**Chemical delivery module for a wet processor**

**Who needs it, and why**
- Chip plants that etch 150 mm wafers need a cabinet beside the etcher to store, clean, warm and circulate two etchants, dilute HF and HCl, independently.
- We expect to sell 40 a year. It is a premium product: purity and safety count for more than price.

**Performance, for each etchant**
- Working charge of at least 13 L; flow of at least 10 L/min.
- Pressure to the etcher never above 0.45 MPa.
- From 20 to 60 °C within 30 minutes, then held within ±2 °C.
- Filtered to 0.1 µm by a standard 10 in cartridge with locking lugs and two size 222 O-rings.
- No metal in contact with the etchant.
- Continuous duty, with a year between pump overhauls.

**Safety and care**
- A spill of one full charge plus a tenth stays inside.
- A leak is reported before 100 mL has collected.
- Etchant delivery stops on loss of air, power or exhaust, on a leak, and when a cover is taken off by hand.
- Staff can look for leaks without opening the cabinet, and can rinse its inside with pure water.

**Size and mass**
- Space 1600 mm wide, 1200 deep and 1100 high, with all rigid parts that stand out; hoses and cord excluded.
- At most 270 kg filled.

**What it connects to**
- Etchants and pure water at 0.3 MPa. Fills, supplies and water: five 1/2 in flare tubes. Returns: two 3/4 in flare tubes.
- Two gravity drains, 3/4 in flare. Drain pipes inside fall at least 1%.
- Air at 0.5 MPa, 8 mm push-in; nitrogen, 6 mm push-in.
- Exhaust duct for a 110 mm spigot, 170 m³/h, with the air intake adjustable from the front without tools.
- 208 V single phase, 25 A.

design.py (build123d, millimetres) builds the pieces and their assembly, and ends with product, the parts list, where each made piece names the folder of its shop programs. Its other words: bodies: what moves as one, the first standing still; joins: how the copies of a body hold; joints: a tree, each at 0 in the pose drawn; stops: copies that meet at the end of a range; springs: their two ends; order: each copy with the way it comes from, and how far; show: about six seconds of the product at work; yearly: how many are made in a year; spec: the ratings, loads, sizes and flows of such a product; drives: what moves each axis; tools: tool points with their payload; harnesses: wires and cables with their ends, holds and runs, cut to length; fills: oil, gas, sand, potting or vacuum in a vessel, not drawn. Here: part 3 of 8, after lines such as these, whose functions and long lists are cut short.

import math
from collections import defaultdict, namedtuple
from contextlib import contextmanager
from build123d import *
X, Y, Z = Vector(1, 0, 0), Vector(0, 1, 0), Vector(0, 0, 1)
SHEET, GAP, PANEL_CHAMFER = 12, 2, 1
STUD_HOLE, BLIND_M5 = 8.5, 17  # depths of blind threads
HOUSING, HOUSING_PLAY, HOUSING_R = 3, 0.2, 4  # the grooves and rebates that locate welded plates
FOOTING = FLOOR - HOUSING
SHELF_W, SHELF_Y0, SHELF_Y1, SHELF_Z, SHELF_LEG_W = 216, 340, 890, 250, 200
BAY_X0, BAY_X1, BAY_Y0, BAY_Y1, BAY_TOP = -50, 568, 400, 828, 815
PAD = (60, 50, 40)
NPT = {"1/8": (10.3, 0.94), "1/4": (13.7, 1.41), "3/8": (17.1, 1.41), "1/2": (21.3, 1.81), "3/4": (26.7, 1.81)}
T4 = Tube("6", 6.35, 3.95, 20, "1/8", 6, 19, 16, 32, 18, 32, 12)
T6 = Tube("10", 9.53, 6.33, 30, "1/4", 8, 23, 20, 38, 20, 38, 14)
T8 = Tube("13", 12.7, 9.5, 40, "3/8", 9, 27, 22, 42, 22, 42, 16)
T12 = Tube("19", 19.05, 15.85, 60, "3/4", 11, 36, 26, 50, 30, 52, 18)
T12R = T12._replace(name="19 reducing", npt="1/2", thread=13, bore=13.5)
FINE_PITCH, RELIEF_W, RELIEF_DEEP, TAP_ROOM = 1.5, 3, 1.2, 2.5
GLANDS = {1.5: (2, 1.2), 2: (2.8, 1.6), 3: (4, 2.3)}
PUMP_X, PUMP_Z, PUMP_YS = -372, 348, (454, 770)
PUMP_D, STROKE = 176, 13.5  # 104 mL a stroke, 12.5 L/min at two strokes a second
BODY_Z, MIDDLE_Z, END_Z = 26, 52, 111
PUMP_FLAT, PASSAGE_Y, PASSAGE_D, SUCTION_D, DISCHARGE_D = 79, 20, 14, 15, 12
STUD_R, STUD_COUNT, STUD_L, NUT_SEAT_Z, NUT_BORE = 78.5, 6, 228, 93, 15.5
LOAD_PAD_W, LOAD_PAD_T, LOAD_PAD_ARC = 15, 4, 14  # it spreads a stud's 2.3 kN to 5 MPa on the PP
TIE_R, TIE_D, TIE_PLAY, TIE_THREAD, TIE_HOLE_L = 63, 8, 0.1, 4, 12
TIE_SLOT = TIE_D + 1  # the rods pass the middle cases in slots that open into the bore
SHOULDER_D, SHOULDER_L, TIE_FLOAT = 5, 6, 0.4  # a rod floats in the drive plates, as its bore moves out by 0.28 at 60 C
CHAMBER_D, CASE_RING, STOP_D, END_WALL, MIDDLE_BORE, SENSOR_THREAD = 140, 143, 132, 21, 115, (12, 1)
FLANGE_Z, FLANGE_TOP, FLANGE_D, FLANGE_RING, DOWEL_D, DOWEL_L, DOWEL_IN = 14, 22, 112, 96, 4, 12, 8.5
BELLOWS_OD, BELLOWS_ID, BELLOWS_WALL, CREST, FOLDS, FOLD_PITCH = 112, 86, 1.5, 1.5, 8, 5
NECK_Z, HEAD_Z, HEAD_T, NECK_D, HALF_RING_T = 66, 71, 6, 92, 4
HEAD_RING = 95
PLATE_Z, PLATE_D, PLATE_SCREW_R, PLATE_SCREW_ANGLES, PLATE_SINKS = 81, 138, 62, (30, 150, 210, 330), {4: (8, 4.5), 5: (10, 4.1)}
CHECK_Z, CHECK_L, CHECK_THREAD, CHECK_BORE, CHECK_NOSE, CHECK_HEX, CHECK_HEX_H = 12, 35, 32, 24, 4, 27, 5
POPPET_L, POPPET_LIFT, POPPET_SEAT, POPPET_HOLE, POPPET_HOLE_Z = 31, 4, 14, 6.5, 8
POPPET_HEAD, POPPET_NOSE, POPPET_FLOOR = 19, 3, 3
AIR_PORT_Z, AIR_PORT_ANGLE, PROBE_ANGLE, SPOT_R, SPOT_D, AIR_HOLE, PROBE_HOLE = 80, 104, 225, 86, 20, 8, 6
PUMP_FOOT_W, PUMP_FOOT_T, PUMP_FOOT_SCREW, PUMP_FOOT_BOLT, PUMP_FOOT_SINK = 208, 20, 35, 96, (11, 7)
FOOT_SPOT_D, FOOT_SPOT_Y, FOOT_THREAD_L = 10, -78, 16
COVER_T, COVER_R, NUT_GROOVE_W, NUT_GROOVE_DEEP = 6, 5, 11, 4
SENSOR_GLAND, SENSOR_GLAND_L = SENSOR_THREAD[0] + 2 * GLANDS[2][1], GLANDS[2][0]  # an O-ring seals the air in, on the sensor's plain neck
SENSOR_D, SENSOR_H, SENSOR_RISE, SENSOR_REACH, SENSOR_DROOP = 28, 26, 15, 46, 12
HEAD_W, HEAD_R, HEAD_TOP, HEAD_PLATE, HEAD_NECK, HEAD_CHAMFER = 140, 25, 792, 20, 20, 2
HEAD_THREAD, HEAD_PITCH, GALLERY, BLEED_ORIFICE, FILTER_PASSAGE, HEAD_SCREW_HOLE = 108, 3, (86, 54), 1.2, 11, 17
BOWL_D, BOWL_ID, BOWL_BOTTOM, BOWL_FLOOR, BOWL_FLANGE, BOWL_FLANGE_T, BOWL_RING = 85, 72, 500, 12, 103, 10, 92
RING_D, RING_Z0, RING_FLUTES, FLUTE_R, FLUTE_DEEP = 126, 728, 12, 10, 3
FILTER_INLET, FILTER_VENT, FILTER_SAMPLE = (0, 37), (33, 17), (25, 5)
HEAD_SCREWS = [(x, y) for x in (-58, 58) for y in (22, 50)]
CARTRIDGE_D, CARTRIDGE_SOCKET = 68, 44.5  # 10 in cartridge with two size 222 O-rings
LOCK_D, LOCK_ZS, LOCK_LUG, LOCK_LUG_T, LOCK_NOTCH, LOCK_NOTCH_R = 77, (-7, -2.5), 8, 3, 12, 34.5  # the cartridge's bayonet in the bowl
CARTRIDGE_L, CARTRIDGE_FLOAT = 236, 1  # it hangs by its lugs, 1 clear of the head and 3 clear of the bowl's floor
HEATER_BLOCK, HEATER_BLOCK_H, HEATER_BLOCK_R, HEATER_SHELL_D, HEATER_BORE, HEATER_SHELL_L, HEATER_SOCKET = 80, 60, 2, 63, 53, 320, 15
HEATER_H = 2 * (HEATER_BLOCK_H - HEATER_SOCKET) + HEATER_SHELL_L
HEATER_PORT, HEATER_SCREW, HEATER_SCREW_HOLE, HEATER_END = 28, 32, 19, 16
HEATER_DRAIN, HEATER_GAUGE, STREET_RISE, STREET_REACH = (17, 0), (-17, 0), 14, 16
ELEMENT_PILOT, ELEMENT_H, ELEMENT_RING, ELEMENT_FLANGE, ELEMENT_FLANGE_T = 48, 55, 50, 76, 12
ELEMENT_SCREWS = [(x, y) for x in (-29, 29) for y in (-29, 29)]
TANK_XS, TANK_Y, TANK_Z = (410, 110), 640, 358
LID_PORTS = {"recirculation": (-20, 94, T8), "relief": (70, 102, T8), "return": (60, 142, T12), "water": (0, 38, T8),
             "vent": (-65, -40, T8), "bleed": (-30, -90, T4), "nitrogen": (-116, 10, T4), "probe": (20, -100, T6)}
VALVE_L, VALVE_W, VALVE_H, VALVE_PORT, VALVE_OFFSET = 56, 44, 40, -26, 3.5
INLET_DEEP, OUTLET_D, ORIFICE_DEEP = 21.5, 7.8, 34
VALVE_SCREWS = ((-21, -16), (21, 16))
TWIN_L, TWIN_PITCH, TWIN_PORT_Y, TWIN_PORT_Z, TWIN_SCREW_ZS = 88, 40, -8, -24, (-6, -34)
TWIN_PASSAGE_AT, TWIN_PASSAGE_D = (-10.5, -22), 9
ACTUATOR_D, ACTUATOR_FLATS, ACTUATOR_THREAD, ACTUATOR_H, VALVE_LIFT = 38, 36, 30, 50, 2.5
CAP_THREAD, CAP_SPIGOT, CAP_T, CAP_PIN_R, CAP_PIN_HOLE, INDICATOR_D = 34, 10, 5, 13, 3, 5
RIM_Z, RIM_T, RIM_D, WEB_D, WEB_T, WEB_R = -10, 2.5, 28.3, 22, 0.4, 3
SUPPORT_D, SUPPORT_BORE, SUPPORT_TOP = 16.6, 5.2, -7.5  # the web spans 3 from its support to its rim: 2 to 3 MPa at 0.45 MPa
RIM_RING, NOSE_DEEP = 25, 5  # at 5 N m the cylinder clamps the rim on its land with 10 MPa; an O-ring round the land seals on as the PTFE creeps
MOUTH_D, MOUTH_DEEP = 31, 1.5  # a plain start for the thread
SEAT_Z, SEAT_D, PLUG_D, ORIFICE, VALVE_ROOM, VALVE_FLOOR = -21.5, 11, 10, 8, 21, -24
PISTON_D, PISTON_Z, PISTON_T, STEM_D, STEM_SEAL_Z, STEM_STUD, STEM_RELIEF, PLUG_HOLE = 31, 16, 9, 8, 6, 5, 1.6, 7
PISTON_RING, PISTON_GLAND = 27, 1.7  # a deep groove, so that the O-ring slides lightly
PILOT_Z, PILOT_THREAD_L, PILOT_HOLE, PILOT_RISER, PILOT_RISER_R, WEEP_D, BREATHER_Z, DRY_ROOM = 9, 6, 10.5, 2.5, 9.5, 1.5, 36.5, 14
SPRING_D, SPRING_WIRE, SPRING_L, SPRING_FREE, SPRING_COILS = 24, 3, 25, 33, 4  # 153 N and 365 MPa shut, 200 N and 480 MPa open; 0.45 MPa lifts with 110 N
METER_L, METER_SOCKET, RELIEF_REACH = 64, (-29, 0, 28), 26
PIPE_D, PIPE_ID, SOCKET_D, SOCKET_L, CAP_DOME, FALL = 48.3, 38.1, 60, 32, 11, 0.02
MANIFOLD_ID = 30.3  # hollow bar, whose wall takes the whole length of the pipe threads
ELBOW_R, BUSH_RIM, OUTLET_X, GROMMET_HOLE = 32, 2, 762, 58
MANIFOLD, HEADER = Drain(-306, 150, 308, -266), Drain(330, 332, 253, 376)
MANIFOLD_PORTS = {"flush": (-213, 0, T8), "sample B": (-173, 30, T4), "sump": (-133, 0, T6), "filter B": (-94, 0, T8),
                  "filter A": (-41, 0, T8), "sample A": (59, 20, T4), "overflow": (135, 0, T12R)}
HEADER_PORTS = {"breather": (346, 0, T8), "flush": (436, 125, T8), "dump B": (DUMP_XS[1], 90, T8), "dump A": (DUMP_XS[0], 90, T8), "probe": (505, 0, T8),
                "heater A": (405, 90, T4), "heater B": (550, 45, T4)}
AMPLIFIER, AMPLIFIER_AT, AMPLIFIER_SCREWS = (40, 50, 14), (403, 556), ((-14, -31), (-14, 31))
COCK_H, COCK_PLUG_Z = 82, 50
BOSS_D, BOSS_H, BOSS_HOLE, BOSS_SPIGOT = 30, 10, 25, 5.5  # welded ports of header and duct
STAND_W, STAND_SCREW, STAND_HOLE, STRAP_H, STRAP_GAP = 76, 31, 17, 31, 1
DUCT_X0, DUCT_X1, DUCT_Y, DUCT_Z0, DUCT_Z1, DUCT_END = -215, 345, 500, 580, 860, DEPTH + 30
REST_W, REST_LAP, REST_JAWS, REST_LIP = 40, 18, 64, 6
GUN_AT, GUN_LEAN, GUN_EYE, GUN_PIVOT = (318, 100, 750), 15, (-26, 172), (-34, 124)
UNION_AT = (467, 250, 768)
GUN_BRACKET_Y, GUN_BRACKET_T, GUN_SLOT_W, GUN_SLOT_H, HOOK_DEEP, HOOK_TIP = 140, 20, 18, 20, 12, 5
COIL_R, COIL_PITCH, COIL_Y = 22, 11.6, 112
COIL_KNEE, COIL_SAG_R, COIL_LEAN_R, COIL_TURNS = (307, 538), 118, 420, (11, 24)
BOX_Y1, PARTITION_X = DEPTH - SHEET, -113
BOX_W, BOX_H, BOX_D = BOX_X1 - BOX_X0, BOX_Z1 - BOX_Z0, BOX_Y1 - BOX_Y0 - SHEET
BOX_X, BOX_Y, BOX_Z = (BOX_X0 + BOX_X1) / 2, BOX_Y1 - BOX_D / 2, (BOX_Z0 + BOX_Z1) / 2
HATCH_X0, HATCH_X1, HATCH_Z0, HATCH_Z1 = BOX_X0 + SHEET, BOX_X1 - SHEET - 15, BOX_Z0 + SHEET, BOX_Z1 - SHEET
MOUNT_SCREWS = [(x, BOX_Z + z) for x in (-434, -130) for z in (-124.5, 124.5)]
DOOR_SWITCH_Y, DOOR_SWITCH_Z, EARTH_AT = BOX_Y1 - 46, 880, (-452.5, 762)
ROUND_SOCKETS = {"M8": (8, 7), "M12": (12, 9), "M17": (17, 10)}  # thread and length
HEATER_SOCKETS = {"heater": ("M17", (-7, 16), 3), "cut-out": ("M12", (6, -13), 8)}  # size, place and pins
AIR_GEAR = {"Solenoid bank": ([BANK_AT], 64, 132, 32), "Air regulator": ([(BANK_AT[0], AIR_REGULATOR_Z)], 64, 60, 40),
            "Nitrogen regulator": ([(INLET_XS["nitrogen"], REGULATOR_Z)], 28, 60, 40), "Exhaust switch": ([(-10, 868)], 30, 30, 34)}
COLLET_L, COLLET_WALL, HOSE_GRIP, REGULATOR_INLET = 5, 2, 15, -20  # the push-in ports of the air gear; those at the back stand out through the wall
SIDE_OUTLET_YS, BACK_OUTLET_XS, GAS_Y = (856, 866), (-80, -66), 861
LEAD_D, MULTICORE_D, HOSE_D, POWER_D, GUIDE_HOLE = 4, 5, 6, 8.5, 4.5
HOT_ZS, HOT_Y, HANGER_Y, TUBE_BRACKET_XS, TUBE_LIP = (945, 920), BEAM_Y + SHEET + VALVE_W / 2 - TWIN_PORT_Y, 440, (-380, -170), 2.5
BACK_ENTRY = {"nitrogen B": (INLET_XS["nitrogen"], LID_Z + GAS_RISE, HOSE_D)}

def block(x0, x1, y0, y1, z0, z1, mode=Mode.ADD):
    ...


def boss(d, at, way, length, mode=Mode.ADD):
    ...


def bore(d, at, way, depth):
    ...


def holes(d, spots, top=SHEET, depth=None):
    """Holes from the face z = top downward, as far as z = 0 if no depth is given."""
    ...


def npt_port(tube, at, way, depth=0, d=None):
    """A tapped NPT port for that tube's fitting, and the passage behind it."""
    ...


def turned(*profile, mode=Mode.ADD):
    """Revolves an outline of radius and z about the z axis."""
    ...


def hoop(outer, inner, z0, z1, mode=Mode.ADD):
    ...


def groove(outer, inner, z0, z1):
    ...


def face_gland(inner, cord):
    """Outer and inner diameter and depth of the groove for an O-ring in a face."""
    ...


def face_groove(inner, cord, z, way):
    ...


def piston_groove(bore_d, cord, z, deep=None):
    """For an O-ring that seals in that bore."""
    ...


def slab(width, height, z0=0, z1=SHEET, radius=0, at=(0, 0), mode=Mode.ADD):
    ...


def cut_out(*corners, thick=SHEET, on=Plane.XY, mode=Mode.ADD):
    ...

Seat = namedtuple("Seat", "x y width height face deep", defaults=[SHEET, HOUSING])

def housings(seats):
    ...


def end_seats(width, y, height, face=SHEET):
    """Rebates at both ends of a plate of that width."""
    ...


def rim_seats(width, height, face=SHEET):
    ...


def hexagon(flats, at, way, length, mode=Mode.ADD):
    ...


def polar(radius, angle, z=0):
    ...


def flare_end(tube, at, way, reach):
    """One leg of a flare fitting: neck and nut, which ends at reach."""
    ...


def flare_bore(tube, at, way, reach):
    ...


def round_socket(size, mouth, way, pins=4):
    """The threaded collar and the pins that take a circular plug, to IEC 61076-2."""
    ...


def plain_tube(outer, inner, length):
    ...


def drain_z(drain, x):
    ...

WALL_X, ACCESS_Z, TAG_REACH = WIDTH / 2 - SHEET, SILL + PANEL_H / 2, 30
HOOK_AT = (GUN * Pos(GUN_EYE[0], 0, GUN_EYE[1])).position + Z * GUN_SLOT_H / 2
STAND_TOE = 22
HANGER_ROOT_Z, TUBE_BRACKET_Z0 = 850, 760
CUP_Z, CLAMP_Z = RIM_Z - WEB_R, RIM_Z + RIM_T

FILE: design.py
CYLINDER_FLOOR, SPRING_TOP = PISTON_Z - 2, PISTON_Z + PISTON_T + SPRING_L
FLATS_TOP, INDICATOR_TOP = PILOT_Z + 6, ACTUATOR_H + CAP_T + 1


def valve_pocket(x):
    """Thread for the actuator, O-ring groove and sealing land for the diaphragm, and the raised seat in its ring-shaped room."""
    _, land, deep = face_gland(RIM_RING, 1.5)
    bore(MOUTH_D, (x, 0, 0), -Z, MOUTH_DEEP)
    bore(ACTUATOR_THREAD, (x, 0, 0), -Z, -RIM_Z - TAP_ROOM)
    bore(ACTUATOR_THREAD - FINE_PITCH, (x, 0, 0), -Z, deep - RIM_Z)
    boss(land, (x, 0, RIM_Z), -Z, deep)
    bore(VALVE_ROOM, (x, 0, 0), -Z, -VALVE_FLOOR)
    boss(SEAT_D, (x, 0, VALVE_FLOOR), Z, SEAT_Z - VALVE_FLOOR)


def make_valve_body():
    """Flow runs toward +x: above the port's axis into the room, and below it out from under the seat."""
    inlet, outlet = Vector(-VALVE_L / 2, 0, VALVE_PORT), Vector(VALVE_L / 2, 0, VALVE_PORT)
    with BuildPart() as piece:
        slab(VALVE_L, VALVE_W, -VALVE_H, 0, 3)
        valve_pocket(0)
        bore(ORIFICE, (0, 0, 0), -Z, ORIFICE_DEEP)
        npt_port(T8, inlet, X)
        bore(ORIFICE, inlet + Z * VALVE_OFFSET, X, INLET_DEEP)
        npt_port(T8, outlet, -X)
        bore(OUTLET_D, outlet - Z * VALVE_OFFSET, -X, VALVE_L / 2)
        holes(5.5, VALVE_SCREWS, 0, VALVE_H)
    return piece.part


def make_twin_valve_body():
    """One passage runs from end to end; each seat opens it to a port underneath."""
    with BuildPart() as piece:
        slab(TWIN_L, VALVE_W, -VALVE_H, 0, 2)
        for side in (-1, 1):
            valve_pocket(side * TWIN_PITCH / 2)
        for side in (-1, 1):
            npt_port(T8, (side * TWIN_PITCH / 2, 0, -VALVE_H), Z, VALVE_H, ORIFICE)
            npt_port(T8, (side * TWIN_L / 2, TWIN_PORT_Y, TWIN_PORT_Z), -side * X)
        bore(TWIN_PASSAGE_D, (-TWIN_L / 2, *TWIN_PASSAGE_AT), X, TWIN_L)
        for z in TWIN_SCREW_ZS:
            bore(5.5, (0, -VALVE_W / 2, z), Y, VALVE_W)
    return piece.part


def make_diaphragm():
    """Plug, web and clamped rim in one. The web rises from the plug and curves outward, so that it rolls as the plug lifts."""
    rim, web, plug = RIM_D / 2, WEB_D / 2, PLUG_D / 2
    with BuildPart() as piece:
        with BuildSketch(Plane.XZ):
            with BuildLine():
                Polyline((plug - WEB_T, CUP_Z), (0, CUP_Z), (0, SEAT_Z), (plug, SEAT_Z), (plug, CUP_Z))
                RadiusArc((plug, CUP_Z), (plug + WEB_R, RIM_Z), WEB_R)
                Polyline((plug + WEB_R, RIM_Z), (rim, RIM_Z), (rim, CLAMP_Z), (web, CLAMP_Z), (web, RIM_Z + WEB_T), (plug + WEB_R, RIM_Z + WEB_T))
                RadiusArc((plug - WEB_T, CUP_Z), (plug + WEB_R, RIM_Z + WEB_T), WEB_R + WEB_T)
            make_face()
        revolve(axis=Axis.Z)
        bore(5, (0, 0, CUP_Z), -Z, PLUG_HOLE)
    return piece.part


def make_web_support():
    """It is clamped between stem and plug, and the liquid's pressure lays the web on its flank."""
    flank, hole, edge = WEB_R + WEB_T + 0.05, SUPPORT_BORE / 2, SUPPORT_D / 2
    crest = PLUG_D / 2 + WEB_R
    lip = CUP_Z + flank + edge - crest
    with BuildPart() as piece:
        with BuildSketch(Plane.XZ):
            with BuildLine():
                Polyline((edge, lip), (edge, SUPPORT_TOP), (hole, SUPPORT_TOP), (hole, CUP_Z), (crest - flank, CUP_Z))
                RadiusArc((crest - flank, CUP_Z), (crest, CUP_Z + flank), flank)
                RadiusArc((crest, CUP_Z + flank), (edge, lip), crest - edge)
            make_face()
        revolve(axis=Axis.Z)
    return piece.part


def make_valve_cylinder():
    """Its nose bears on the diaphragm's rim and on nothing else; air enters under the piston."""
    male, female, outer, barrel, guide = ACTUATOR_THREAD / 2, CAP_THREAD / 2, ACTUATOR_D / 2, PISTON_D / 2, STEM_D / 2
    run_out, neck, shoulder = ACTUATOR_H - CAP_SPIGOT - 2, male - RELIEF_DEEP, CLAMP_Z + NOSE_DEEP
    with BuildPart() as piece:
        turned((0, CLAMP_Z), (male - 1, CLAMP_Z), (male - 1, CLAMP_Z + 0.5), (male, CLAMP_Z + 1.5), (male, 0), (neck, 0), (neck, RELIEF_W),
               (outer, RELIEF_W), (outer, ACTUATOR_H - 0.5), (outer - 0.5, ACTUATOR_H), (0, ACTUATOR_H))
        bore(WEB_D, (0, 0, CLAMP_Z), Z, NOSE_DEEP)
        turned((0, shoulder), (DRY_ROOM / 2, shoulder), (DRY_ROOM / 2, RELIEF_W), (guide, RELIEF_W), (guide, CYLINDER_FLOOR - 1.7),
               (guide + 1, CYLINDER_FLOOR), (barrel, CYLINDER_FLOOR), (barrel, run_out - RELIEF_W - 3), (barrel + RELIEF_DEEP, run_out - RELIEF_W),
               (female, run_out - RELIEF_W), (female, ACTUATOR_H), (0, ACTUATOR_H), mode=Mode.SUBTRACT)
        bore(CAP_THREAD + 0.5, (0, 0, run_out), -Z, RELIEF_W)
        for side in (-1, 1):
            block(*sorted((side * ACTUATOR_FLATS / 2, side * ACTUATOR_D)), -outer, outer, RELIEF_W, FLATS_TOP, Mode.SUBTRACT)
        bore(5, (ACTUATOR_FLATS / 2, 0, PILOT_Z), -X, PILOT_THREAD_L)
        bore(4.2, (ACTUATOR_FLATS / 2, 0, PILOT_Z), -X, PILOT_HOLE)
        bore(PILOT_RISER, (PILOT_RISER_R, 0, CYLINDER_FLOOR), -Z, CYLINDER_FLOOR - PILOT_Z)
        bore(WEEP_D, (0, 0, RELIEF_W / 2), -X, outer)  # it vents the dry side of the diaphragm, and shows a leak
        bore(WEEP_D, (0, 0, BREATHER_Z), -X, outer)
    return piece.part


def make_valve_piston():
    """Stud for the diaphragm, stem, piston, the spring's guide that is the stop, and the indicator pin."""
    stem, disc, guide, pin = STEM_D / 2 - 0.05, PISTON_D / 2 - 0.1, SPRING_D / 2 - SPRING_WIRE - 0.75, INDICATOR_D / 2 - 0.25
    tip, top, stop, end = CUP_Z - STEM_STUD, PISTON_Z + PISTON_T, SPRING_TOP - VALVE_LIFT, INDICATOR_TOP
    with BuildPart() as piece:
        turned((0, tip), (1.9, tip), (2.5, tip + 0.6), (2.5, SUPPORT_TOP), (stem - 0.3, SUPPORT_TOP), (stem, SUPPORT_TOP + 1.5), (stem, PISTON_Z, 0.8), (disc - 0.5, PISTON_Z),
               (disc, PISTON_Z + 1), (disc, top), (guide, top), (guide, stop - 1), (guide - 1, stop), (pin, stop), (pin, end - 0.5), (pin - 0.5, end), (0, end))
        groove(6, 3.8, SUPPORT_TOP - STEM_RELIEF, SUPPORT_TOP)
        piston_groove(PISTON_D, 2, PISTON_Z + PISTON_T / 2, PISTON_GLAND)
        piston_groove(STEM_D, 1.5, STEM_SEAL_Z)
    return piece.part


def make_valve_cap():
    male, outer, pin, pocket = CAP_THREAD / 2, ACTUATOR_D / 2, INDICATOR_D / 2, SPRING_D / 2 + 0.5
    tip, top = ACTUATOR_H - CAP_SPIGOT, ACTUATOR_H + CAP_T
    with BuildPart() as piece:
        turned((pin, SPRING_TOP), (pocket, SPRING_TOP), (pocket, tip), (male - RELIEF_DEEP, tip), (male, tip + RELIEF_DEEP), (male, ACTUATOR_H),
               (outer, ACTUATOR_H), (outer, top - 1), (outer - 1, top), (pin, top))
        groove(ACTUATOR_D, CAP_THREAD - 2 * RELIEF_DEEP, ACTUATOR_H - RELIEF_W, ACTUATOR_H)
        holes(CAP_PIN_HOLE, [(-CAP_PIN_R, 0), (CAP_PIN_R, 0)], top, CAP_PIN_HOLE)  # for a pin spanner
    return piece.part


def make_valve_spring():
    return plain_tube(SPRING_D, SPRING_D - 2 * SPRING_WIRE, SPRING_L)


def make_valve_pad():
    with BuildPart() as piece:
        slab(PAD[0], PAD[1], 0, PAD[2])
        holes(5, VALVE_SCREWS, PAD[2], BLIND_M5)
    return piece.part


def make_flow_meter():
    """Its male end screws into the valve body at z = 0."""
    with BuildPart() as piece:
        boss(NPT[T8.npt][0], (0, 0, 6), -Z, T8.thread + 6)
        slab(40, 34, 6, METER_L - 14, 5)
        boss(26, (0, 0, METER_L), -Z, 14)
        round_socket("M12", METER_SOCKET, -X)
        npt_port(T8, (0, 0, METER_L), -Z, METER_L + T8.thread, 9)
    return piece.part

def make_relief_valve():
    """Angle pattern: the thread points to -z, the outlet nut to +x, the spring bonnet to -x."""
    middle = Vector(0, 0, RELIEF_REACH)
    with BuildPart() as piece:
        boss(NPT[T8.npt][0], (0, 0, -T8.thread), Z, T8.thread + RELIEF_REACH)
        boss(36, middle + X * 14, -X, 36)
        boss(26, middle, -X, 50)
        hexagon(13, middle - X * 50, -X, 8)
        flare_end(T8, middle, X, T8.reach)
        flare_bore(T8, middle + X * 10, X, T8.reach - 10)
        bore(T8.bore, (0, 0, -T8.thread), Z, T8.thread + RELIEF_REACH)
    return piece.part


# Double-bellows pump. Its axis is z and its top +y; the ports face +x.

STUD_ANGLES = [30 + 360 * k / STUD_COUNT for k in range(STUD_COUNT)]
STUD_SPOTS = [tuple(polar(STUD_R, angle))[:2] for angle in STUD_ANGLES]
TIE_SPOTS, AIR_SPOTS, CHECK_SPOTS = [(0, -TIE_R), (0, TIE_R)], [(-PLATE_SCREW_R, 0), (PLATE_SCREW_R, 0)], [(0, -PASSAGE_Y), (0, PASSAGE_Y)]
PLATE_SCREWS = [tuple(polar(PLATE_SCREW_R, angle))[:2] for angle in PLATE_SCREW_ANGLES]
DOWEL_SPOTS, MIDDLE_L = [(-TIE_R, 0), (TIE_R, 0)], MIDDLE_Z - BODY_Z


def make_pump_body():
    """Suction passage below, discharge passage above; each opens to both bellows, whose necks sit on the bosses."""
    with BuildPart() as piece:
        hoop(PUMP_D, 0, -BODY_Z, BODY_Z)
        block(PUMP_FLAT, PUMP_D, -PUMP_D, PUMP_D, -BODY_Z, BODY_Z, Mode.SUBTRACT)
        for side in (-1, 1):
            groove(CHAMBER_D, BELLOWS_ID, *sorted((side * FLANGE_TOP, side * BODY_Z)))
            groove(FLANGE_D, BELLOWS_ID, *sorted((side * FLANGE_Z, side * BODY_Z)))
            face_groove(FLANGE_RING, 3, side * FLANGE_Z, -side)
            for x, y in DOWEL_SPOTS:
                bore(DOWEL_D - 0.1, (x, y, side * FLANGE_TOP), -side * Z, DOWEL_IN)
            for x, y in CHECK_SPOTS:
                bore(CHECK_THREAD - FINE_PITCH, (x, y, side * CHECK_Z), side * Z, BODY_Z)
                bore(CHECK_THREAD, (x, y, side * (CHECK_Z + TAP_ROOM)), side * Z, BODY_Z)
        holes(PASSAGE_D, CHECK_SPOTS, BODY_Z, 2 * BODY_Z)
        npt_port(T12R, (PUMP_FLAT, -PASSAGE_Y, 0), -X, PUMP_FLAT + 2, SUCTION_D)
        npt_port(T8, (PUMP_FLAT, PASSAGE_Y, 0), -X, PUMP_FLAT + 2, DISCHARGE_D)
        holes(TIE_D, TIE_SPOTS, BODY_Z, 2 * BODY_Z)
        holes(5.5, STUD_SPOTS, BODY_Z, 2 * BODY_Z)
    return piece.part


def make_bellows():
    """Lathe-cut from one billet: flange, folds, neck and head. The solid head lies on the drive plate with its whole face."""
    outer, inner, flange, end = BELLOWS_OD / 2, BELLOWS_ID / 2 + 0.1, FLANGE_D / 2 - 0.1, HEAD_Z + HEAD_T
    slot = FOLD_PITCH / 2 - BELLOWS_WALL
    with BuildPart() as piece:
        turned((inner, FLANGE_Z + 1), (inner + 1, FLANGE_Z), (flange - 1, FLANGE_Z), (flange, FLANGE_Z + 1), (flange, FLANGE_TOP), (outer, FLANGE_TOP),
               (outer, end - 1.5), (outer - 0.6, end), (0, end), (0, HEAD_Z), (inner, HEAD_Z, 2))
        face_groove(HEAD_RING, 2, end, -1)
        groove(BELLOWS_OD, NECK_D, NECK_Z, HEAD_Z)
        for k in range(FOLDS):  # the slots end square, as the blade leaves them
            top = NECK_Z - BELLOWS_WALL - k * FOLD_PITCH
            groove(BELLOWS_OD - 2 * CREST, BELLOWS_ID, top - slot, top)
            groove(BELLOWS_OD, 2 * (inner + CREST), top - FOLD_PITCH / 2 - slot if k < FOLDS - 1 else FLANGE_TOP, top - FOLD_PITCH / 2)
    return piece.part


def make_flange_ring():
    """One of the two halves that lie round the bellows' neck and press its flange into the body."""
    with BuildPart() as piece:
        hoop(CHAMBER_D - 0.6, NECK_D - 1, 0, BODY_Z - FLANGE_TOP)
        split(bisect_by=Plane.YZ.offset(0.25))
        holes(TIE_D + 1, TIE_SPOTS, BODY_Z - FLANGE_TOP)
        holes(DOWEL_D + 0.2, DOWEL_SPOTS[1:], BODY_Z - FLANGE_TOP)
    return piece.part


def make_middle_case():
    probe = polar(1, PROBE_ANGLE)
    with BuildPart() as piece:
        hoop(PUMP_D, MIDDLE_BORE, -MIDDLE_L / 2, MIDDLE_L / 2)
        for side in (-1, 1):
            face_groove(CASE_RING, 2, side * MIDDLE_L / 2, -side)
            bore(FOOT_SPOT_D, (side * PUMP_FOOT_SCREW, FOOT_SPOT_Y, 0), -Y, 10)
            bore(6, (side * PUMP_FOOT_SCREW, FOOT_SPOT_Y, 0), Y, FOOT_THREAD_L)
        with BuildSketch():
            SlotCenterToCenter(2 * TIE_R, TIE_SLOT, rotation=90)
        extrude(amount=MIDDLE_L / 2, both=True, mode=Mode.SUBTRACT)
        holes(5.5, STUD_SPOTS, MIDDLE_L / 2, MIDDLE_L)
        bore(SPOT_D, probe * SPOT_R, probe, 5)
        npt_port(T4, probe * SPOT_R, -probe, SPOT_R - BELLOWS_OD / 2, PROBE_HOLE)
    return piece.part


def kidney(width, z0, z1, angle=0, mode=Mode.ADD):
    """A curved slot on the studs' circle."""
    with BuildSketch(Plane.XY.offset(z0)) as outline:
        with BuildLine(mode=Mode.PRIVATE):
            middle = CenterArc((0, 0), STUD_R, angle - LOAD_PAD_ARC / 2, LOAD_PAD_ARC)
        SlotArc(middle, width)
    extrude(outline.sketch, z1 - z0, dir=Z, mode=mode)


def make_load_pad():
    with BuildPart() as piece:
        kidney(LOAD_PAD_W, 0, LOAD_PAD_T)
        holes(5.5, [(STUD_R, 0)], LOAD_PAD_T)
    return piece.part


def make_end_case():
    """The step at the bottom of the bore stops the drive plate."""
    outer, inner, wall, stop_z, port = PUMP_D / 2, CHAMBER_D / 2, END_Z - END_WALL, PLATE_Z + STROKE / 2, polar(1, AIR_PORT_ANGLE)
    with BuildPart() as piece:
        turned((inner, MIDDLE_Z), (outer - 0.5, MIDDLE_Z), (outer, MIDDLE_Z + 0.5), (outer, END_Z), (0, END_Z), (0, wall),
               (STOP_D / 2, wall, 1.5), (STOP_D / 2, stop_z), (inner, stop_z))
        holes(SENSOR_THREAD[0], [(0, 0)], END_Z, END_WALL)
        holes(SENSOR_GLAND, [(0, 0)], END_Z, SENSOR_GLAND_L)
        holes(5.5, STUD_SPOTS, END_Z)
        for angle in STUD_ANGLES:
            kidney(NUT_BORE, NUT_SEAT_Z, END_Z, angle, Mode.SUBTRACT)
        bore(SPOT_D, port * SPOT_R + Z * AIR_PORT_Z, port, 5)
        npt_port(T6, port * SPOT_R + Z * AIR_PORT_Z, -port, SPOT_R - STOP_D / 2, AIR_HOLE)
    return piece.part


def make_half_ring():
    with BuildPart() as piece:
        hoop(PLATE_D, NECK_D + 1, 0, HALF_RING_T)
        split(bisect_by=Plane.YZ.offset(TIE_D / 2 + 1))
        holes(4, [s for s in PLATE_SCREWS if s[0] > 0], HALF_RING_T)
        holes(5.5, AIR_SPOTS[1:], HALF_RING_T)
    return piece.part


def make_drive_plate():
    outer, recess = PLATE_D / 2, BELLOWS_OD / 2 + 0.1
    with BuildPart() as piece:
        turned((recess, HEAD_Z + 1.5), (recess + 0.6, HEAD_Z), (outer - 0.5, HEAD_Z), (outer, HEAD_Z + 0.5), (outer, PLATE_Z - 0.5), (outer - 0.5, PLATE_Z),
               (0, PLATE_Z), (0, HEAD_Z + HEAD_T), (recess, HEAD_Z + HEAD_T))
        holes(5.5, AIR_SPOTS, PLATE_Z)
        holes(SHOULDER_D + 2 * TIE_FLOAT, TIE_SPOTS, PLATE_Z)
        holes(4.5, PLATE_SCREWS, PLATE_Z)
        for spots, (d, deep) in zip((PLATE_SCREWS, TIE_SPOTS), PLATE_SINKS.values()):
            holes(d, spots, PLATE_Z, deep)
    return piece.part


def make_tie_rod():
    outer = (TIE_D - TIE_PLAY) / 2
    half = [(0, HEAD_Z), (outer - 0.4, HEAD_Z), (outer, HEAD_Z - 1)]
    with BuildPart() as piece:
        turned(*[(r, -z) for r, z in half], *reversed(half))
        piston_groove(TIE_D, 1.5, 0)
        for side in (-1, 1):
            bore(TIE_THREAD, (0, 0, side * HEAD_Z), -side * Z, TIE_HOLE_L)
    return piece.part


def make_check_case():
    """Its plain nose seals on the floor of the pocket."""
    outer, run_out = CHECK_THREAD / 2, BODY_Z - CHECK_Z + 1
    with BuildPart() as piece:
        turned((0, 0), (outer - 1, 0), (outer - 1, CHECK_NOSE), (outer, CHECK_NOSE + 1), (outer, CHECK_L), (0, CHECK_L))
        groove(CHECK_THREAD, CHECK_THREAD - 2 * RELIEF_DEEP, run_out, run_out + RELIEF_W)
        hexagon(CHECK_HEX, (0, 0, CHECK_L), Z, CHECK_HEX_H)
        bore(CHECK_BORE, (0, 0, 0), Z, CHECK_L)
        bore(PASSAGE_D, (0, 0, CHECK_L), Z, CHECK_HEX_H)
    return piece.part


def make_poppet():
    """Its face lies on the seat at z = 0; liquid passes round the head, in at the cross holes and out through the skirt."""
    skirt, passage, head = CHECK_BORE / 2 - 0.15, PASSAGE_D / 2, POPPET_HEAD / 2
    with BuildPart() as piece:
        turned((0, -POPPET_NOSE), (4, -POPPET_NOSE), (passage - 0.5, 0), (head, 0), (head, POPPET_SEAT - 2), (skirt, POPPET_SEAT - 2), (skirt, POPPET_L), (10, POPPET_L), (10, POPPET_SEAT),
               (passage, POPPET_SEAT), (passage, POPPET_FLOOR), (0, POPPET_FLOOR))
        for way in (X, Y):
            bore(POPPET_HOLE, Z * POPPET_HOLE_Z - way * skirt, way, 2 * skirt)
    return piece.part


def make_pump_foot():
    base, half = SHELF_Z - PUMP_Z, PUMP_FOOT_W / 2
    right = [(half, base), (half, base + SHEET), (56, base + SHEET, 6), (56, -72)]
    with BuildPart() as piece:
        cut_out(*right, *[(-c[0], *c[1:]) for c in reversed(right)], thick=PUMP_FOOT_T, on=Plane.XY.offset(-PUMP_FOOT_T / 2))
        bore(PUMP_D, (0, 0, -PUMP_FOOT_T / 2), Z, PUMP_FOOT_T)
        for side in (-1, 1):
            bore(6.6, (side * PUMP_FOOT_BOLT, base, 0), Y, SHEET)
            bore(6.6, (side * PUMP_FOOT_SCREW, base, 0), Y, 30)
            bore(PUMP_FOOT_SINK[0], (side * PUMP_FOOT_SCREW, base, 0), Y, PUMP_FOOT_SINK[1])
    return piece.part


def make_pump_cover():
    """It keeps the vapour off the studs and nuts; the stroke sensor clamps it to the end case."""
    outer, hole = PUMP_D / 2, SENSOR_THREAD[0] / 2 + 0.25
    with BuildPart() as piece:
        turned((hole, 0), (outer, 0), (outer, COVER_T, COVER_R), (hole, COVER_T))
        groove(2 * STUD_R + NUT_GROOVE_W, 2 * STUD_R - NUT_GROOVE_W, 0, NUT_GROOVE_DEEP)
    return piece.part


SENSOR_L = COVER_T + END_WALL + 1


def make_stroke_sensor():
    """The thread points to -z, and the socket to +x."""
    with BuildPart() as piece:
        boss(SENSOR_THREAD[0], (0, 0, 0), -Z, SENSOR_L)
        hexagon(SENSOR_D - 4, (0, 0, 0), Z, 5)
        turned((0, 5), (SENSOR_D / 2, 5), (SENSOR_D / 2, SENSOR_H, 6), (0, SENSOR_H))
        boss(16, (0, 0, SENSOR_RISE), X, SENSOR_REACH - ROUND_SOCKETS["M8"][1])
        round_socket("M8", (SENSOR_REACH, 0, SENSOR_RISE), X)
    return piece.part


def make_quick_exhaust():
    """The silencer goes in at +x, the air line at -x."""
    with BuildPart() as piece:
        boss(NPT[T6.npt][0], (0, 0, -T6.thread), Z, T6.thread + 16)
        boss(24, (-14, 0, 16), X, 28)
        boss(14, (-14, 0, 16), -X, 10)
        npt_port(T4, (14, 0, 16), -X, 38, 6)
        bore(HOSE_D + 0.1, (-24, 0, 16), X, HOSE_GRIP)
        bore(8, (0, 0, -T6.thread), Z, T6.thread + 21)
    return piece.part


def make_silencer():
    with BuildPart() as piece:
        turned((0, -T4.thread), (NPT[T4.npt][0] / 2, -T4.thread), (NPT[T4.npt][0] / 2, 0), (8, 0), (8, 20), (6, 23), (0, 23))
        bore(6, (0, 0, -T4.thread), Z, 26)
    return piece.part


def make_throttle_silencer():
    with BuildPart() as piece:
        turned((0, -T4.thread), (NPT[T4.npt][0] / 2, -T4.thread), (NPT[T4.npt][0] / 2, 0), (7, 0), (7, 24), (13, 34), (17, 36), (17, 47), (15, 50), (0, 50))
        bore(6, (0, 0, -T4.thread), Z, 48)
    return piece.part


# Filter housing. Each piece has its origin on the axis: the head's at its top, the bowl's and the ring's at their bottom.

BOWL_H = HEAD_TOP - HEAD_PLATE - HEAD_NECK - BOWL_BOTTOM
RING_H, RING_LIP = HEAD_TOP - HEAD_PLATE - 1 - RING_Z0, BOWL_BOTTOM + BOWL_H - BOWL_FLANGE_T - RING_Z0


def make_filter_head():
    """Liquid enters the ring-shaped gallery, passes inward through the cartridge and leaves in the middle."""
    under, male, socket, root = -HEAD_PLATE - HEAD_NECK, HEAD_THREAD / 2, CARTRIDGE_SOCKET / 2, HEAD_THREAD / 2 - 2.2
    with BuildPart() as piece:
        slab(HEAD_W, HEAD_W, -HEAD_PLATE, 0, HEAD_R)
        chamfer(piece.edges().group_by(Axis.Z)[-1], HEAD_CHAMFER)
        turned((socket, under + 2.5), (socket + 1, under), (root, under), (male, under + male - root), (male, -HEAD_PLATE), (socket, -HEAD_PLATE))
        groove(HEAD_THREAD, 2 * root, -HEAD_PLATE - 2 * HEAD_PITCH, -HEAD_PLATE)
        groove(*GALLERY, under, -HEAD_PLATE)
        for spot in ((0, 0), FILTER_INLET):
            npt_port(T8, (*spot, 0), -Z, HEAD_PLATE, FILTER_PASSAGE)
        npt_port(T4, (*FILTER_VENT, 0), -Z, HEAD_PLATE, BLEED_ORIFICE)
        holes(6, HEAD_SCREWS, 0, HEAD_SCREW_HOLE)
    return piece.part


LOCK_NOTCHES = [(0, -LOCK_NOTCH_R), (0, LOCK_NOTCH_R)]


def make_filter_bowl():
    """The cartridge's lugs enter by two notches, and a quarter turn takes them into the groove: it comes down with the bowl."""
    outer, inner, flange, neck = BOWL_D / 2, BOWL_ID / 2, BOWL_FLANGE / 2, BOWL_H - BOWL_FLANGE_T
    with BuildPart() as piece:
        turned((0, 0), (outer, 0, 14), (outer, neck, 1), (flange, neck), (flange, BOWL_H), (inner + 0.5, BOWL_H), (inner, BOWL_H - 0.5), (inner, BOWL_FLOOR, 4), (0, BOWL_FLOOR))
        face_groove(BOWL_RING, 3, BOWL_H, -1)
        groove(LOCK_D, BOWL_ID, *[BOWL_H + z for z in LOCK_ZS])
        holes(LOCK_NOTCH, LOCK_NOTCHES, BOWL_H, -sum(LOCK_ZS) / 2)
        holes(NPT[T8.npt][0], [(0, 0)], BOWL_FLOOR)
        holes(NPT[T4.npt][0], [FILTER_SAMPLE], BOWL_FLOOR)
    return piece.part


def make_filter_ring():
    outer, inner = RING_D / 2, BOWL_D / 2 + 0.5
    with BuildPart() as piece:
        turned((inner, 0), (outer - 8, 0), (outer, 9), (outer, RING_H), (HEAD_THREAD / 2, RING_H), (HEAD_THREAD / 2, RING_LIP), (inner + 1, RING_LIP), (inner, RING_LIP - 1))
        bore(HEAD_THREAD + 0.5, (0, 0, RING_LIP), Z, 2 * HEAD_PITCH)
        with PolarLocations(outer + FLUTE_R - FLUTE_DEEP, RING_FLUTES, 180 / RING_FLUTES):
            Cylinder(FLUTE_R, 2 * RING_H + 2, mode=Mode.SUBTRACT)
    return piece.part


CARTRIDGE_RINGS, CARTRIDGE_LUG_Z = (5, 13), LOCK_ZS[0] + CARTRIDGE_FLOAT


def make_cartridge():
    """z = 0 is its shoulder."""
    with BuildPart() as piece:
        turned((0, 6 - CARTRIDGE_L), (CARTRIDGE_D / 2, 6 - CARTRIDGE_L), (CARTRIDGE_D / 2, -5), (26, -5), (26, 0), (22, 0), (22, 18), (14, 18), (14, 14 - CARTRIDGE_L), (0, 14 - CARTRIDGE_L))
        for z in CARTRIDGE_RINGS:
            groove(45, 38.8, z - 2.1, z + 2.1)
        for side in (-1, 1):
            block(*sorted((side * 24, side * (LOCK_D / 2 - 0.5))), -LOCK_LUG / 2, LOCK_LUG / 2, CARTRIDGE_LUG_Z, CARTRIDGE_LUG_Z + LOCK_LUG_T)
        for angle in (60, 180, 300):
            boss(8, polar(18, angle, -CARTRIDGE_L), Z, 6)
        for k in range(6):
            bore(10, polar(40, 90 * k + 45, -30 - 30 * k), -polar(1, 90 * k + 45), 80)
    return piece.part


# In-line heater: a shell welded between two blocks. Each block has z = 0 at its outer end.

def heater_block():
    slab(HEATER_BLOCK, HEATER_BLOCK, 0, HEATER_BLOCK_H, HEATER_BLOCK_R)
    bore(HEATER_SHELL_D + 0.1, (0, 0, HEATER_BLOCK_H), -Z, HEATER_SOCKET)
    bore(HEATER_BORE, (0, 0, HEATER_END), Z, HEATER_BLOCK_H)
    bore(NPT[T8.npt][0], (0, 0, HEATER_PORT), Y, HEATER_BLOCK)
    for side in (-1, 1):
        bore(6, (-HEATER_BLOCK / 2, side * HEATER_SCREW, HEATER_PORT), X, HEATER_SCREW_HOLE)


def make_heater_foot():
    with BuildPart() as piece:
        heater_block()
        holes(NPT[T4.npt][0], [HEATER_DRAIN], HEATER_END)
        holes(NPT[T6.npt][0], [HEATER_GAUGE], HEATER_END)
    return piece.part


def make_heater_head():
    with BuildPart() as piece:
        heater_block()
        bore(ELEMENT_PILOT, (0, 0, 0), Z, HEATER_END)
        bore(ELEMENT_RING + 6.2, (0, 0, 0), Z, GLANDS[3][1])
        holes(6, ELEMENT_SCREWS, HEATER_SCREW_HOLE)
    return piece.part


def make_heater_shell():
    return plain_tube(HEATER_SHELL_D, HEATER_BORE, HEATER_SHELL_L)


def make_heating_element():
    long, pilot = HEATER_H - 40, ELEMENT_PILOT / 2 - 0.1
    with BuildPart() as piece:
        turned((0, -HEATER_END), (pilot - 1, -HEATER_END), (pilot, 2 - HEATER_END), (pilot, 0), (28, 0), (28, ELEMENT_H - 3), (25, ELEMENT_H), (0, ELEMENT_H))
        slab(ELEMENT_FLANGE, ELEMENT_FLANGE, 0, ELEMENT_FLANGE_T, 8)
        holes(6.6, ELEMENT_SCREWS, ELEMENT_FLANGE_T)
        for size, spot, pins in HEATER_SOCKETS.values():
            round_socket(size, (*spot, ELEMENT_H + ROUND_SOCKETS[size][1]), Z, pins)
        for y in (-8, 8):
            with BuildLine(Plane.XZ.offset(y)) as hairpin:
                FilletPolyline((-13, -HEATER_END), (-13, -long), (13, -long), (13, -HEATER_END), radius=12)
            with BuildSketch(Plane.XY.offset(-HEATER_END)):
                with Locations((-13, -y)):
                    Circle(5)
            sweep(path=hairpin.wire())
    return piece.part


# Drains and duct. Pipes run along z with their top toward +x.

def port_way(lean):
    return polar(1, -lean)


def ported_pipe(length, ports=(), inside=PIPE_ID):
    """Each port is a station, a lean and a diameter."""
    with BuildPart() as piece:
        hoop(PIPE_D, inside, 0, length)
        for station, lean, d in ports:
            bore(d, (0, 0, station), port_way(lean), PIPE_D)
    return piece.part


MANIFOLD_TAPS = [(x - MANIFOLD.x, lean, NPT[tube.npt][0]) for x, lean, tube in MANIFOLD_PORTS.values()]
HEADER_HOLES = [(x - HEADER.x, lean, 12 if name == "breather" else BOSS_HOLE) for name, (x, lean, _) in HEADER_PORTS.items()]


def make_drain_manifold():
    return ported_pipe(OUTLET_X - ELBOW_R - MANIFOLD.x, MANIFOLD_TAPS, MANIFOLD_ID)


def make_drain_header():
    return ported_pipe(OUTLET_X - ELBOW_R - HEADER.x, HEADER_HOLES)


def port_boss(tube):
    """Its spigot sits in the pipe's wall, and its shoulder on the crown at z = 0."""
    outer, spigot = BOSS_D / 2, BOSS_HOLE / 2 - 0.05
    with BuildPart() as piece:
        turned((0, -BOSS_SPIGOT), (spigot - 0.5, -BOSS_SPIGOT), (spigot, 0.5 - BOSS_SPIGOT), (spigot, 0), (outer, 0), (outer, BOSS_H - 1), (outer - 1, BOSS_H), (0, BOSS_H))
        bore(NPT[tube.npt][0], (0, 0, BOSS_H), -Z, BOSS_H + BOSS_SPIGOT)
    return piece.part


def make_header_boss():
    return port_boss(T8)


def make_small_header_boss():
    return port_boss(T4)


def make_duct_boss():
    return port_boss(T8)


def make_gauge_boss():
    return port_boss(T4)


def pipe_cap():
    outer, socket = SOCKET_D / 2, PIPE_D / 2 + 0.05
    with BuildSketch(Plane.XZ, mode=Mode.PRIVATE) as section:
        with BuildLine():
            TangentArc((0, -CAP_DOME), (outer, -3), tangent=(1, 0))
            Polyline((outer, -3), (outer, SOCKET_L), (socket + 1, SOCKET_L), (socket, SOCKET_L - 1), (socket, 0), (0, 0), (0, -CAP_DOME))
        make_face()
        fillet(section.vertices().sort_by_distance((outer, -3, 0))[0], 4)
    revolve(section.sketch, Axis.Z)


def make_manifold_cap():
    with BuildPart() as piece:
        pipe_cap()
    return piece.part


def make_header_cap():
    with BuildPart() as piece:
        pipe_cap()
        bore(BOSS_HOLE, (0, 0, HEADER_PORTS["breather"][0] - HEADER.x), X, SOCKET_D)
    return piece.part


def make_breather():
    stem = NPT[T8.npt][0] / 2
    with BuildPart() as piece:
        turned((5, -T8.thread), (stem, -T8.thread), (stem, 24), (18, 28), (22, 34), (22, 74), (17, 80), (0, 80), (0, 74), (17, 74), (17, 36), (5, 30))
    return piece.part


def make_fibre_amplifier():
    wide, high, deep = AMPLIFIER
    with BuildPart() as piece:
        slab(12, high + 24, 0, 3, 4, (AMPLIFIER_SCREWS[0][0], 0))
        slab(wide, high, 0, deep, 2)
        holes(4.5, AMPLIFIER_SCREWS, 3)
    return piece.part


def make_sample_cock():
    """It lets a bowl's pressure, or what a heater holds, off to the drains by hand."""
    stem, plug = NPT[T4.npt][0] / 2, Vector(0, 0, COCK_PLUG_Z)
    with BuildPart() as piece:
        turned((0, -T4.thread), (stem, -T4.thread), (stem, 14), (9.5, 18), (9.5, 36), (6, 39), (6, COCK_PLUG_Z), (0, COCK_PLUG_Z))
        boss(17, plug - X * 9, X, 18)
        flare_end(T4, plug, Z, COCK_H - COCK_PLUG_Z)
        flare_bore(T4, (0, 0, -T4.thread), Z, COCK_H + T4.thread)
        bore(9, plug - X * 9, X, 18)
    return piece.part


def make_cock_plug():
    with BuildPart() as piece:
        turned((0, -11), (6, -11), (6, -9.05), (4.5, -9.05), (4.5, 9.05), (6, 9.05), (6, 13), (0, 13))
        slab(5, 22, 12, 19, 2)
        bore(4, (0, -5, 0), Y, 10)
    return piece.part


def pipe_stand(drain):
    """The origin is the pipe's axis."""
    half, base = STAND_W / 2, FOOTING - drain_z(drain, drain.stand)
    with BuildPart() as piece:
        cut_out((-half - STAND_TOE, base), (half, base), (half, -STRAP_GAP / 2), (-half, -STRAP_GAP / 2), (-half, -50, 6), (-half - STAND_TOE, -50))
        holes(PIPE_D + 0.25, [(0, 0)])
        for side in (-1, 1):
            bore(5, (side * STAND_SCREW, -STRAP_GAP / 2, SHEET / 2), -Y, STAND_HOLE)
    return piece.part


def make_manifold_stand():
    return pipe_stand(MANIFOLD)


def make_header_stand():
    return pipe_stand(HEADER)


def make_pipe_strap():
    with BuildPart() as piece:
        block(-STAND_W / 2, STAND_W / 2, STRAP_GAP / 2, STRAP_H, 0, SHEET)
        holes(PIPE_D + 0.25, [(0, 0)])
        for side in (-1, 1):
            bore(5.5, (side * STAND_SCREW, 0, SHEET / 2), Y, STRAP_H)
    return piece.part


def make_pipe_grommet():
    with BuildPart() as piece:
        hoop(GROMMET_HOLE + 0.6, PIPE_D - 0.8, -SHEET, 0)
        hoop(GROMMET_HOLE + 12, PIPE_D - 0.8, 0, 3)
        hoop(GROMMET_HOLE + 4, PIPE_D - 0.8, -SHEET - 2, -SHEET)
    return piece.part


def make_drain_bush():
    """Reducing bush: its spigot points to +z."""
    with BuildPart() as piece:
        hoop(PIPE_D, PIPE_ID, 0, SOCKET_L)
        hoop(PIPE_D, NPT[T12.npt][0], -BUSH_RIM, T12.thread)
    return piece.part


VENT_X, VENT_Y = TANK_XS[1] + LID_PORTS["vent"][0], TANK_Y + LID_PORTS["vent"][1]
CROSS_HOLES = [(VENT_X - DUCT_X0 - ELBOW_R, 180, BOSS_HOLE)]
TAIL_HOLES = [(VENT_Y - DUCT_Y - ELBOW_R, 180, BOSS_HOLE), (GAS_Y - DUCT_Y - ELBOW_R, 90, BOSS_HOLE)]


def make_duct_stub():
    return ported_pipe(BAY_X0 + SHEET - DUCT_X0 - ELBOW_R)


def make_duct_riser():
    return ported_pipe(DUCT_Z1 - DUCT_Z0 - 2 * ELBOW_R)


def make_duct_cross():
    return ported_pipe(DUCT_X1 - DUCT_X0 - 2 * ELBOW_R, CROSS_HOLES)


def make_duct_tail():
    return ported_pipe(DUCT_END - DUCT_Y - ELBOW_R, TAIL_HOLES)


def make_duct_rest():
    """The duct snaps in between its jaws."""
    root, jaw = REST_W / 2, REST_JAWS / 2
    right = [(root, BAY_TOP - REST_LAP - DUCT_Z1), (root, -42, 6), (jaw, -30), (jaw, REST_LIP)]
    with BuildPart() as piece:
        cut_out(*right, *[(-c[0], *c[1:]) for c in reversed(right)])
        holes(PIPE_D + 0.1, [(0, 0)])
    return piece.part


# Water spray gun. Its origin is the mouth of its nut, and z runs up the handle.

def make_spray_gun():
    with BuildPart() as piece:
        for z, wide, x in ((34, 34, -3), (60, 28, 0), (100, 30, 0), (140, 34, 0)):
            with BuildSketch(Plane.XY.offset(z)):
                with Locations((x, 0)):
                    RectangleRounded(wide, 22, 8)
        loft(ruled=True)
        flare_end(T6, (0, 0, 36), -Z, 36)
        boss(26, (24, 0, 145), -X, 84)
        boss(16, (-60, 0, 145), -X, 20)
        with Locations(Pos(GUN_EYE[0], 0, GUN_EYE[1]) * Rot(0, -GUN_LEAN, 0)):
            Box(GUN_SLOT_W + 12, 8, GUN_SLOT_H + 20)
            Box(GUN_SLOT_W, 8, GUN_SLOT_H, mode=Mode.SUBTRACT)
        for y in (-8, 5.2):
            block(GUN_PIVOT[0] - 6, GUN_PIVOT[0] + 6, y, y + 2.8, GUN_PIVOT[1] - 5, 140)
        boss(3.9, (GUN_PIVOT[0], -8, GUN_PIVOT[1]), Y, 16)
        flare_bore(T6, (0, 0, 130), -Z, 130)
        bore(4, (-80, 0, 145), X, 60)
    return piece.part


def make_gun_lever():
    """The origin is the pivot, which lies along z."""
    with BuildPart() as piece:
        cut_out((-5, 5, 4), (-17, -69, 2), (-10, -70, 2), (5, 5, 3), thick=10, on=Plane.XY.offset(-5))
        bore(4, (0, 0, -5), Z, 10)
    return piece.part


GUN_BRACKET_SEATS = [Seat(0, -HOOK_DEEP / 2, SHEET, HOOK_DEEP, GUN_BRACKET_T)]


def make_gun_bracket():
    """The origin is the hook's seat."""
    long = WALL_X + HOUSING - HOOK_AT.X
    with BuildPart() as piece:
        cut_out((-16, -30, 8), (long, -80), (long, -18), (long - 70, 8), (-16, 8, 8), thick=GUN_BRACKET_T)
        housings(GUN_BRACKET_SEATS)
    return piece.part


def make_gun_hook():
    with BuildPart() as piece:
        cut_out((HOUSING, 0), (-28, 0, 3), (-28, HOOK_TIP), (-36, HOOK_TIP), (-36, -HOOK_DEEP, 4), (HOUSING, -HOOK_DEEP))
    return piece.part


def make_union_bracket():
    long = WALL_X + HOUSING - UNION_AT[0]
    with BuildPart() as piece:
        cut_out((-28, -28, 20), (long, -28), (long, 28), (-28, 28, 20))
        holes(T6.nut + 3.5, [(0, 0)])
    return piece.part


def coil_point(turn):
    """On the hose, so many turns past the knee of the hanging coil."""
    radius = COIL_SAG_R if turn > 0 else COIL_LEAN_R
    slope, phase = turn * COIL_PITCH / radius, 2 * math.pi * turn
    reach = radius - COIL_R * math.cos(phase)
    return Vector(COIL_KNEE[0] + radius - reach * math.cos(slope), COIL_Y + COIL_R * math.sin(phase), COIL_KNEE[1] - reach * math.sin(slope)) - Vector(GUN_AT)


def two_arcs(start, leaving, end, arriving):
    """Two tangent arcs from one point and heading to another."""
    chord, both, spread = end - start, leaving + arriving, 2 * (1 - leaving.dot(arriving))
    reach = (math.sqrt(chord.dot(both) ** 2 + spread * chord.dot(chord)) - chord.dot(both)) / spread
    middle = (start + end + (leaving - arriving) * reach) / 2
    TangentArc(start, middle, tangent=leaving)
    TangentArc(middle, end, tangent=chord - both * reach)


def make_coiled_hose():
    """The origin is the mouth of the gun's nut."""
    down = -Vector(math.sin(math.radians(GUN_LEAN)), 0, math.cos(math.radians(GUN_LEAN)))
    union = Vector(UNION_AT) + Z * T6.straight - Vector(GUN_AT)
    turns = [k / 2 for k in range(-2 * COIL_TURNS[0], 2 * COIL_TURNS[1] + 1)]
    marks = [(down * 4, down), (Vector(-2, -10, -48), Vector(0.5, -0.3, -1).normalized()),
             *[(coil_point(t), (coil_point(t + 0.001) - coil_point(t - 0.001)).normalized()) for t in turns],
             (union + Vector(60, -50, -240), Z)]
    with BuildPart() as piece:
        with BuildLine() as path:
            Line(-down * T6.grip, marks[0][0])
            for before, after in zip(marks, marks[1:]):
                two_arcs(*before, *after)
            riser = Line(marks[-1][0], marks[-1][0] + Z * 244)
            TangentArc(riser @ 1, union + Z * 4, tangent=Z)
            Line(union + Z * 4, union - Z * T6.grip)
        with BuildSketch(Plane(-down * T6.grip, z_dir=down)):
            Circle(T6.d / 2)
            Circle(T6.bore / 2, mode=Mode.SUBTRACT)
        sweep(path=path.wire())
    return piece.part


# Control box: PP plates welded to the rear panel, with a partition between current and air

def entry_window(entry):
    """Middle, width and height of the window in the wall behind an entry plate."""
    ys, zs, _ = zip(*entry.values())
    return Vector((min(ys) + max(ys)) / 2 - BOX_Y, (min(zs) + max(zs)) / 2 - BOX_Z), max(ys) - min(ys) + 12, max(zs) - min(zs) + 12

def entry_screws(entry):
    middle, _, high = entry_window(entry)
    return [(middle.X, middle.Y + side * (high / 2 + 7)) for side in (-1, 1)]


def air_gear_screws(name):
    spots, _, high, _ = AIR_GEAR[name]
    return [(x, z + side * (high / 2 + 6)) for x, z in spots for side in (-1, 1)]


PARTITION_MID, BOX_WALL_D, BOX_WALL_H = PARTITION_X + SHEET / 2 - BOX_X, BOX_D + 2 * HOUSING, BOX_H - 2 * (SHEET - HOUSING)
BOX_DECK_SEATS = [*end_seats(BOX_W, 0, BOX_WALL_D), Seat(PARTITION_MID, 0, SHEET, BOX_WALL_D)]
BOX_BACK_SEATS = [*rim_seats(BOX_W, BOX_H, 0), Seat(PARTITION_MID, 0, SHEET, BOX_WALL_H, 0),
                  *[Seat(x - BOX_X, (TUBE_BRACKET_Z0 + HATCH_Z1 - SHEET) / 2 - BOX_Z, SHEET, HATCH_Z1 - SHEET - TUBE_BRACKET_Z0) for x in TUBE_BRACKET_XS]]


def make_box_back():
    with BuildPart() as piece:
        slab(BOX_W, BOX_H)
        holes(4, [(x - BOX_X, z - BOX_Z) for x, z in MOUNT_SCREWS + [s for name in AIR_GEAR for s in air_gear_screws(name)]])
        holes(6, [(x - BOX_X, z - BOX_Z) for x, z in (*RAIL_SCREWS, *WIRE_DUCT_SCREWS, EARTH_AT)], 4)  # room for the tips of the screws
        for x, z, d in BACK_ENTRY.values():
            holes(d + 2 * COLLET_WALL + 0.2, [(x - BOX_X, z - BOX_Z)])
        housings(BOX_BACK_SEATS)
    return piece.part


def make_box_deck():
    with BuildPart() as piece:
        slab(BOX_W, BOX_WALL_D)
        housings(BOX_DECK_SEATS)
    return piece.part
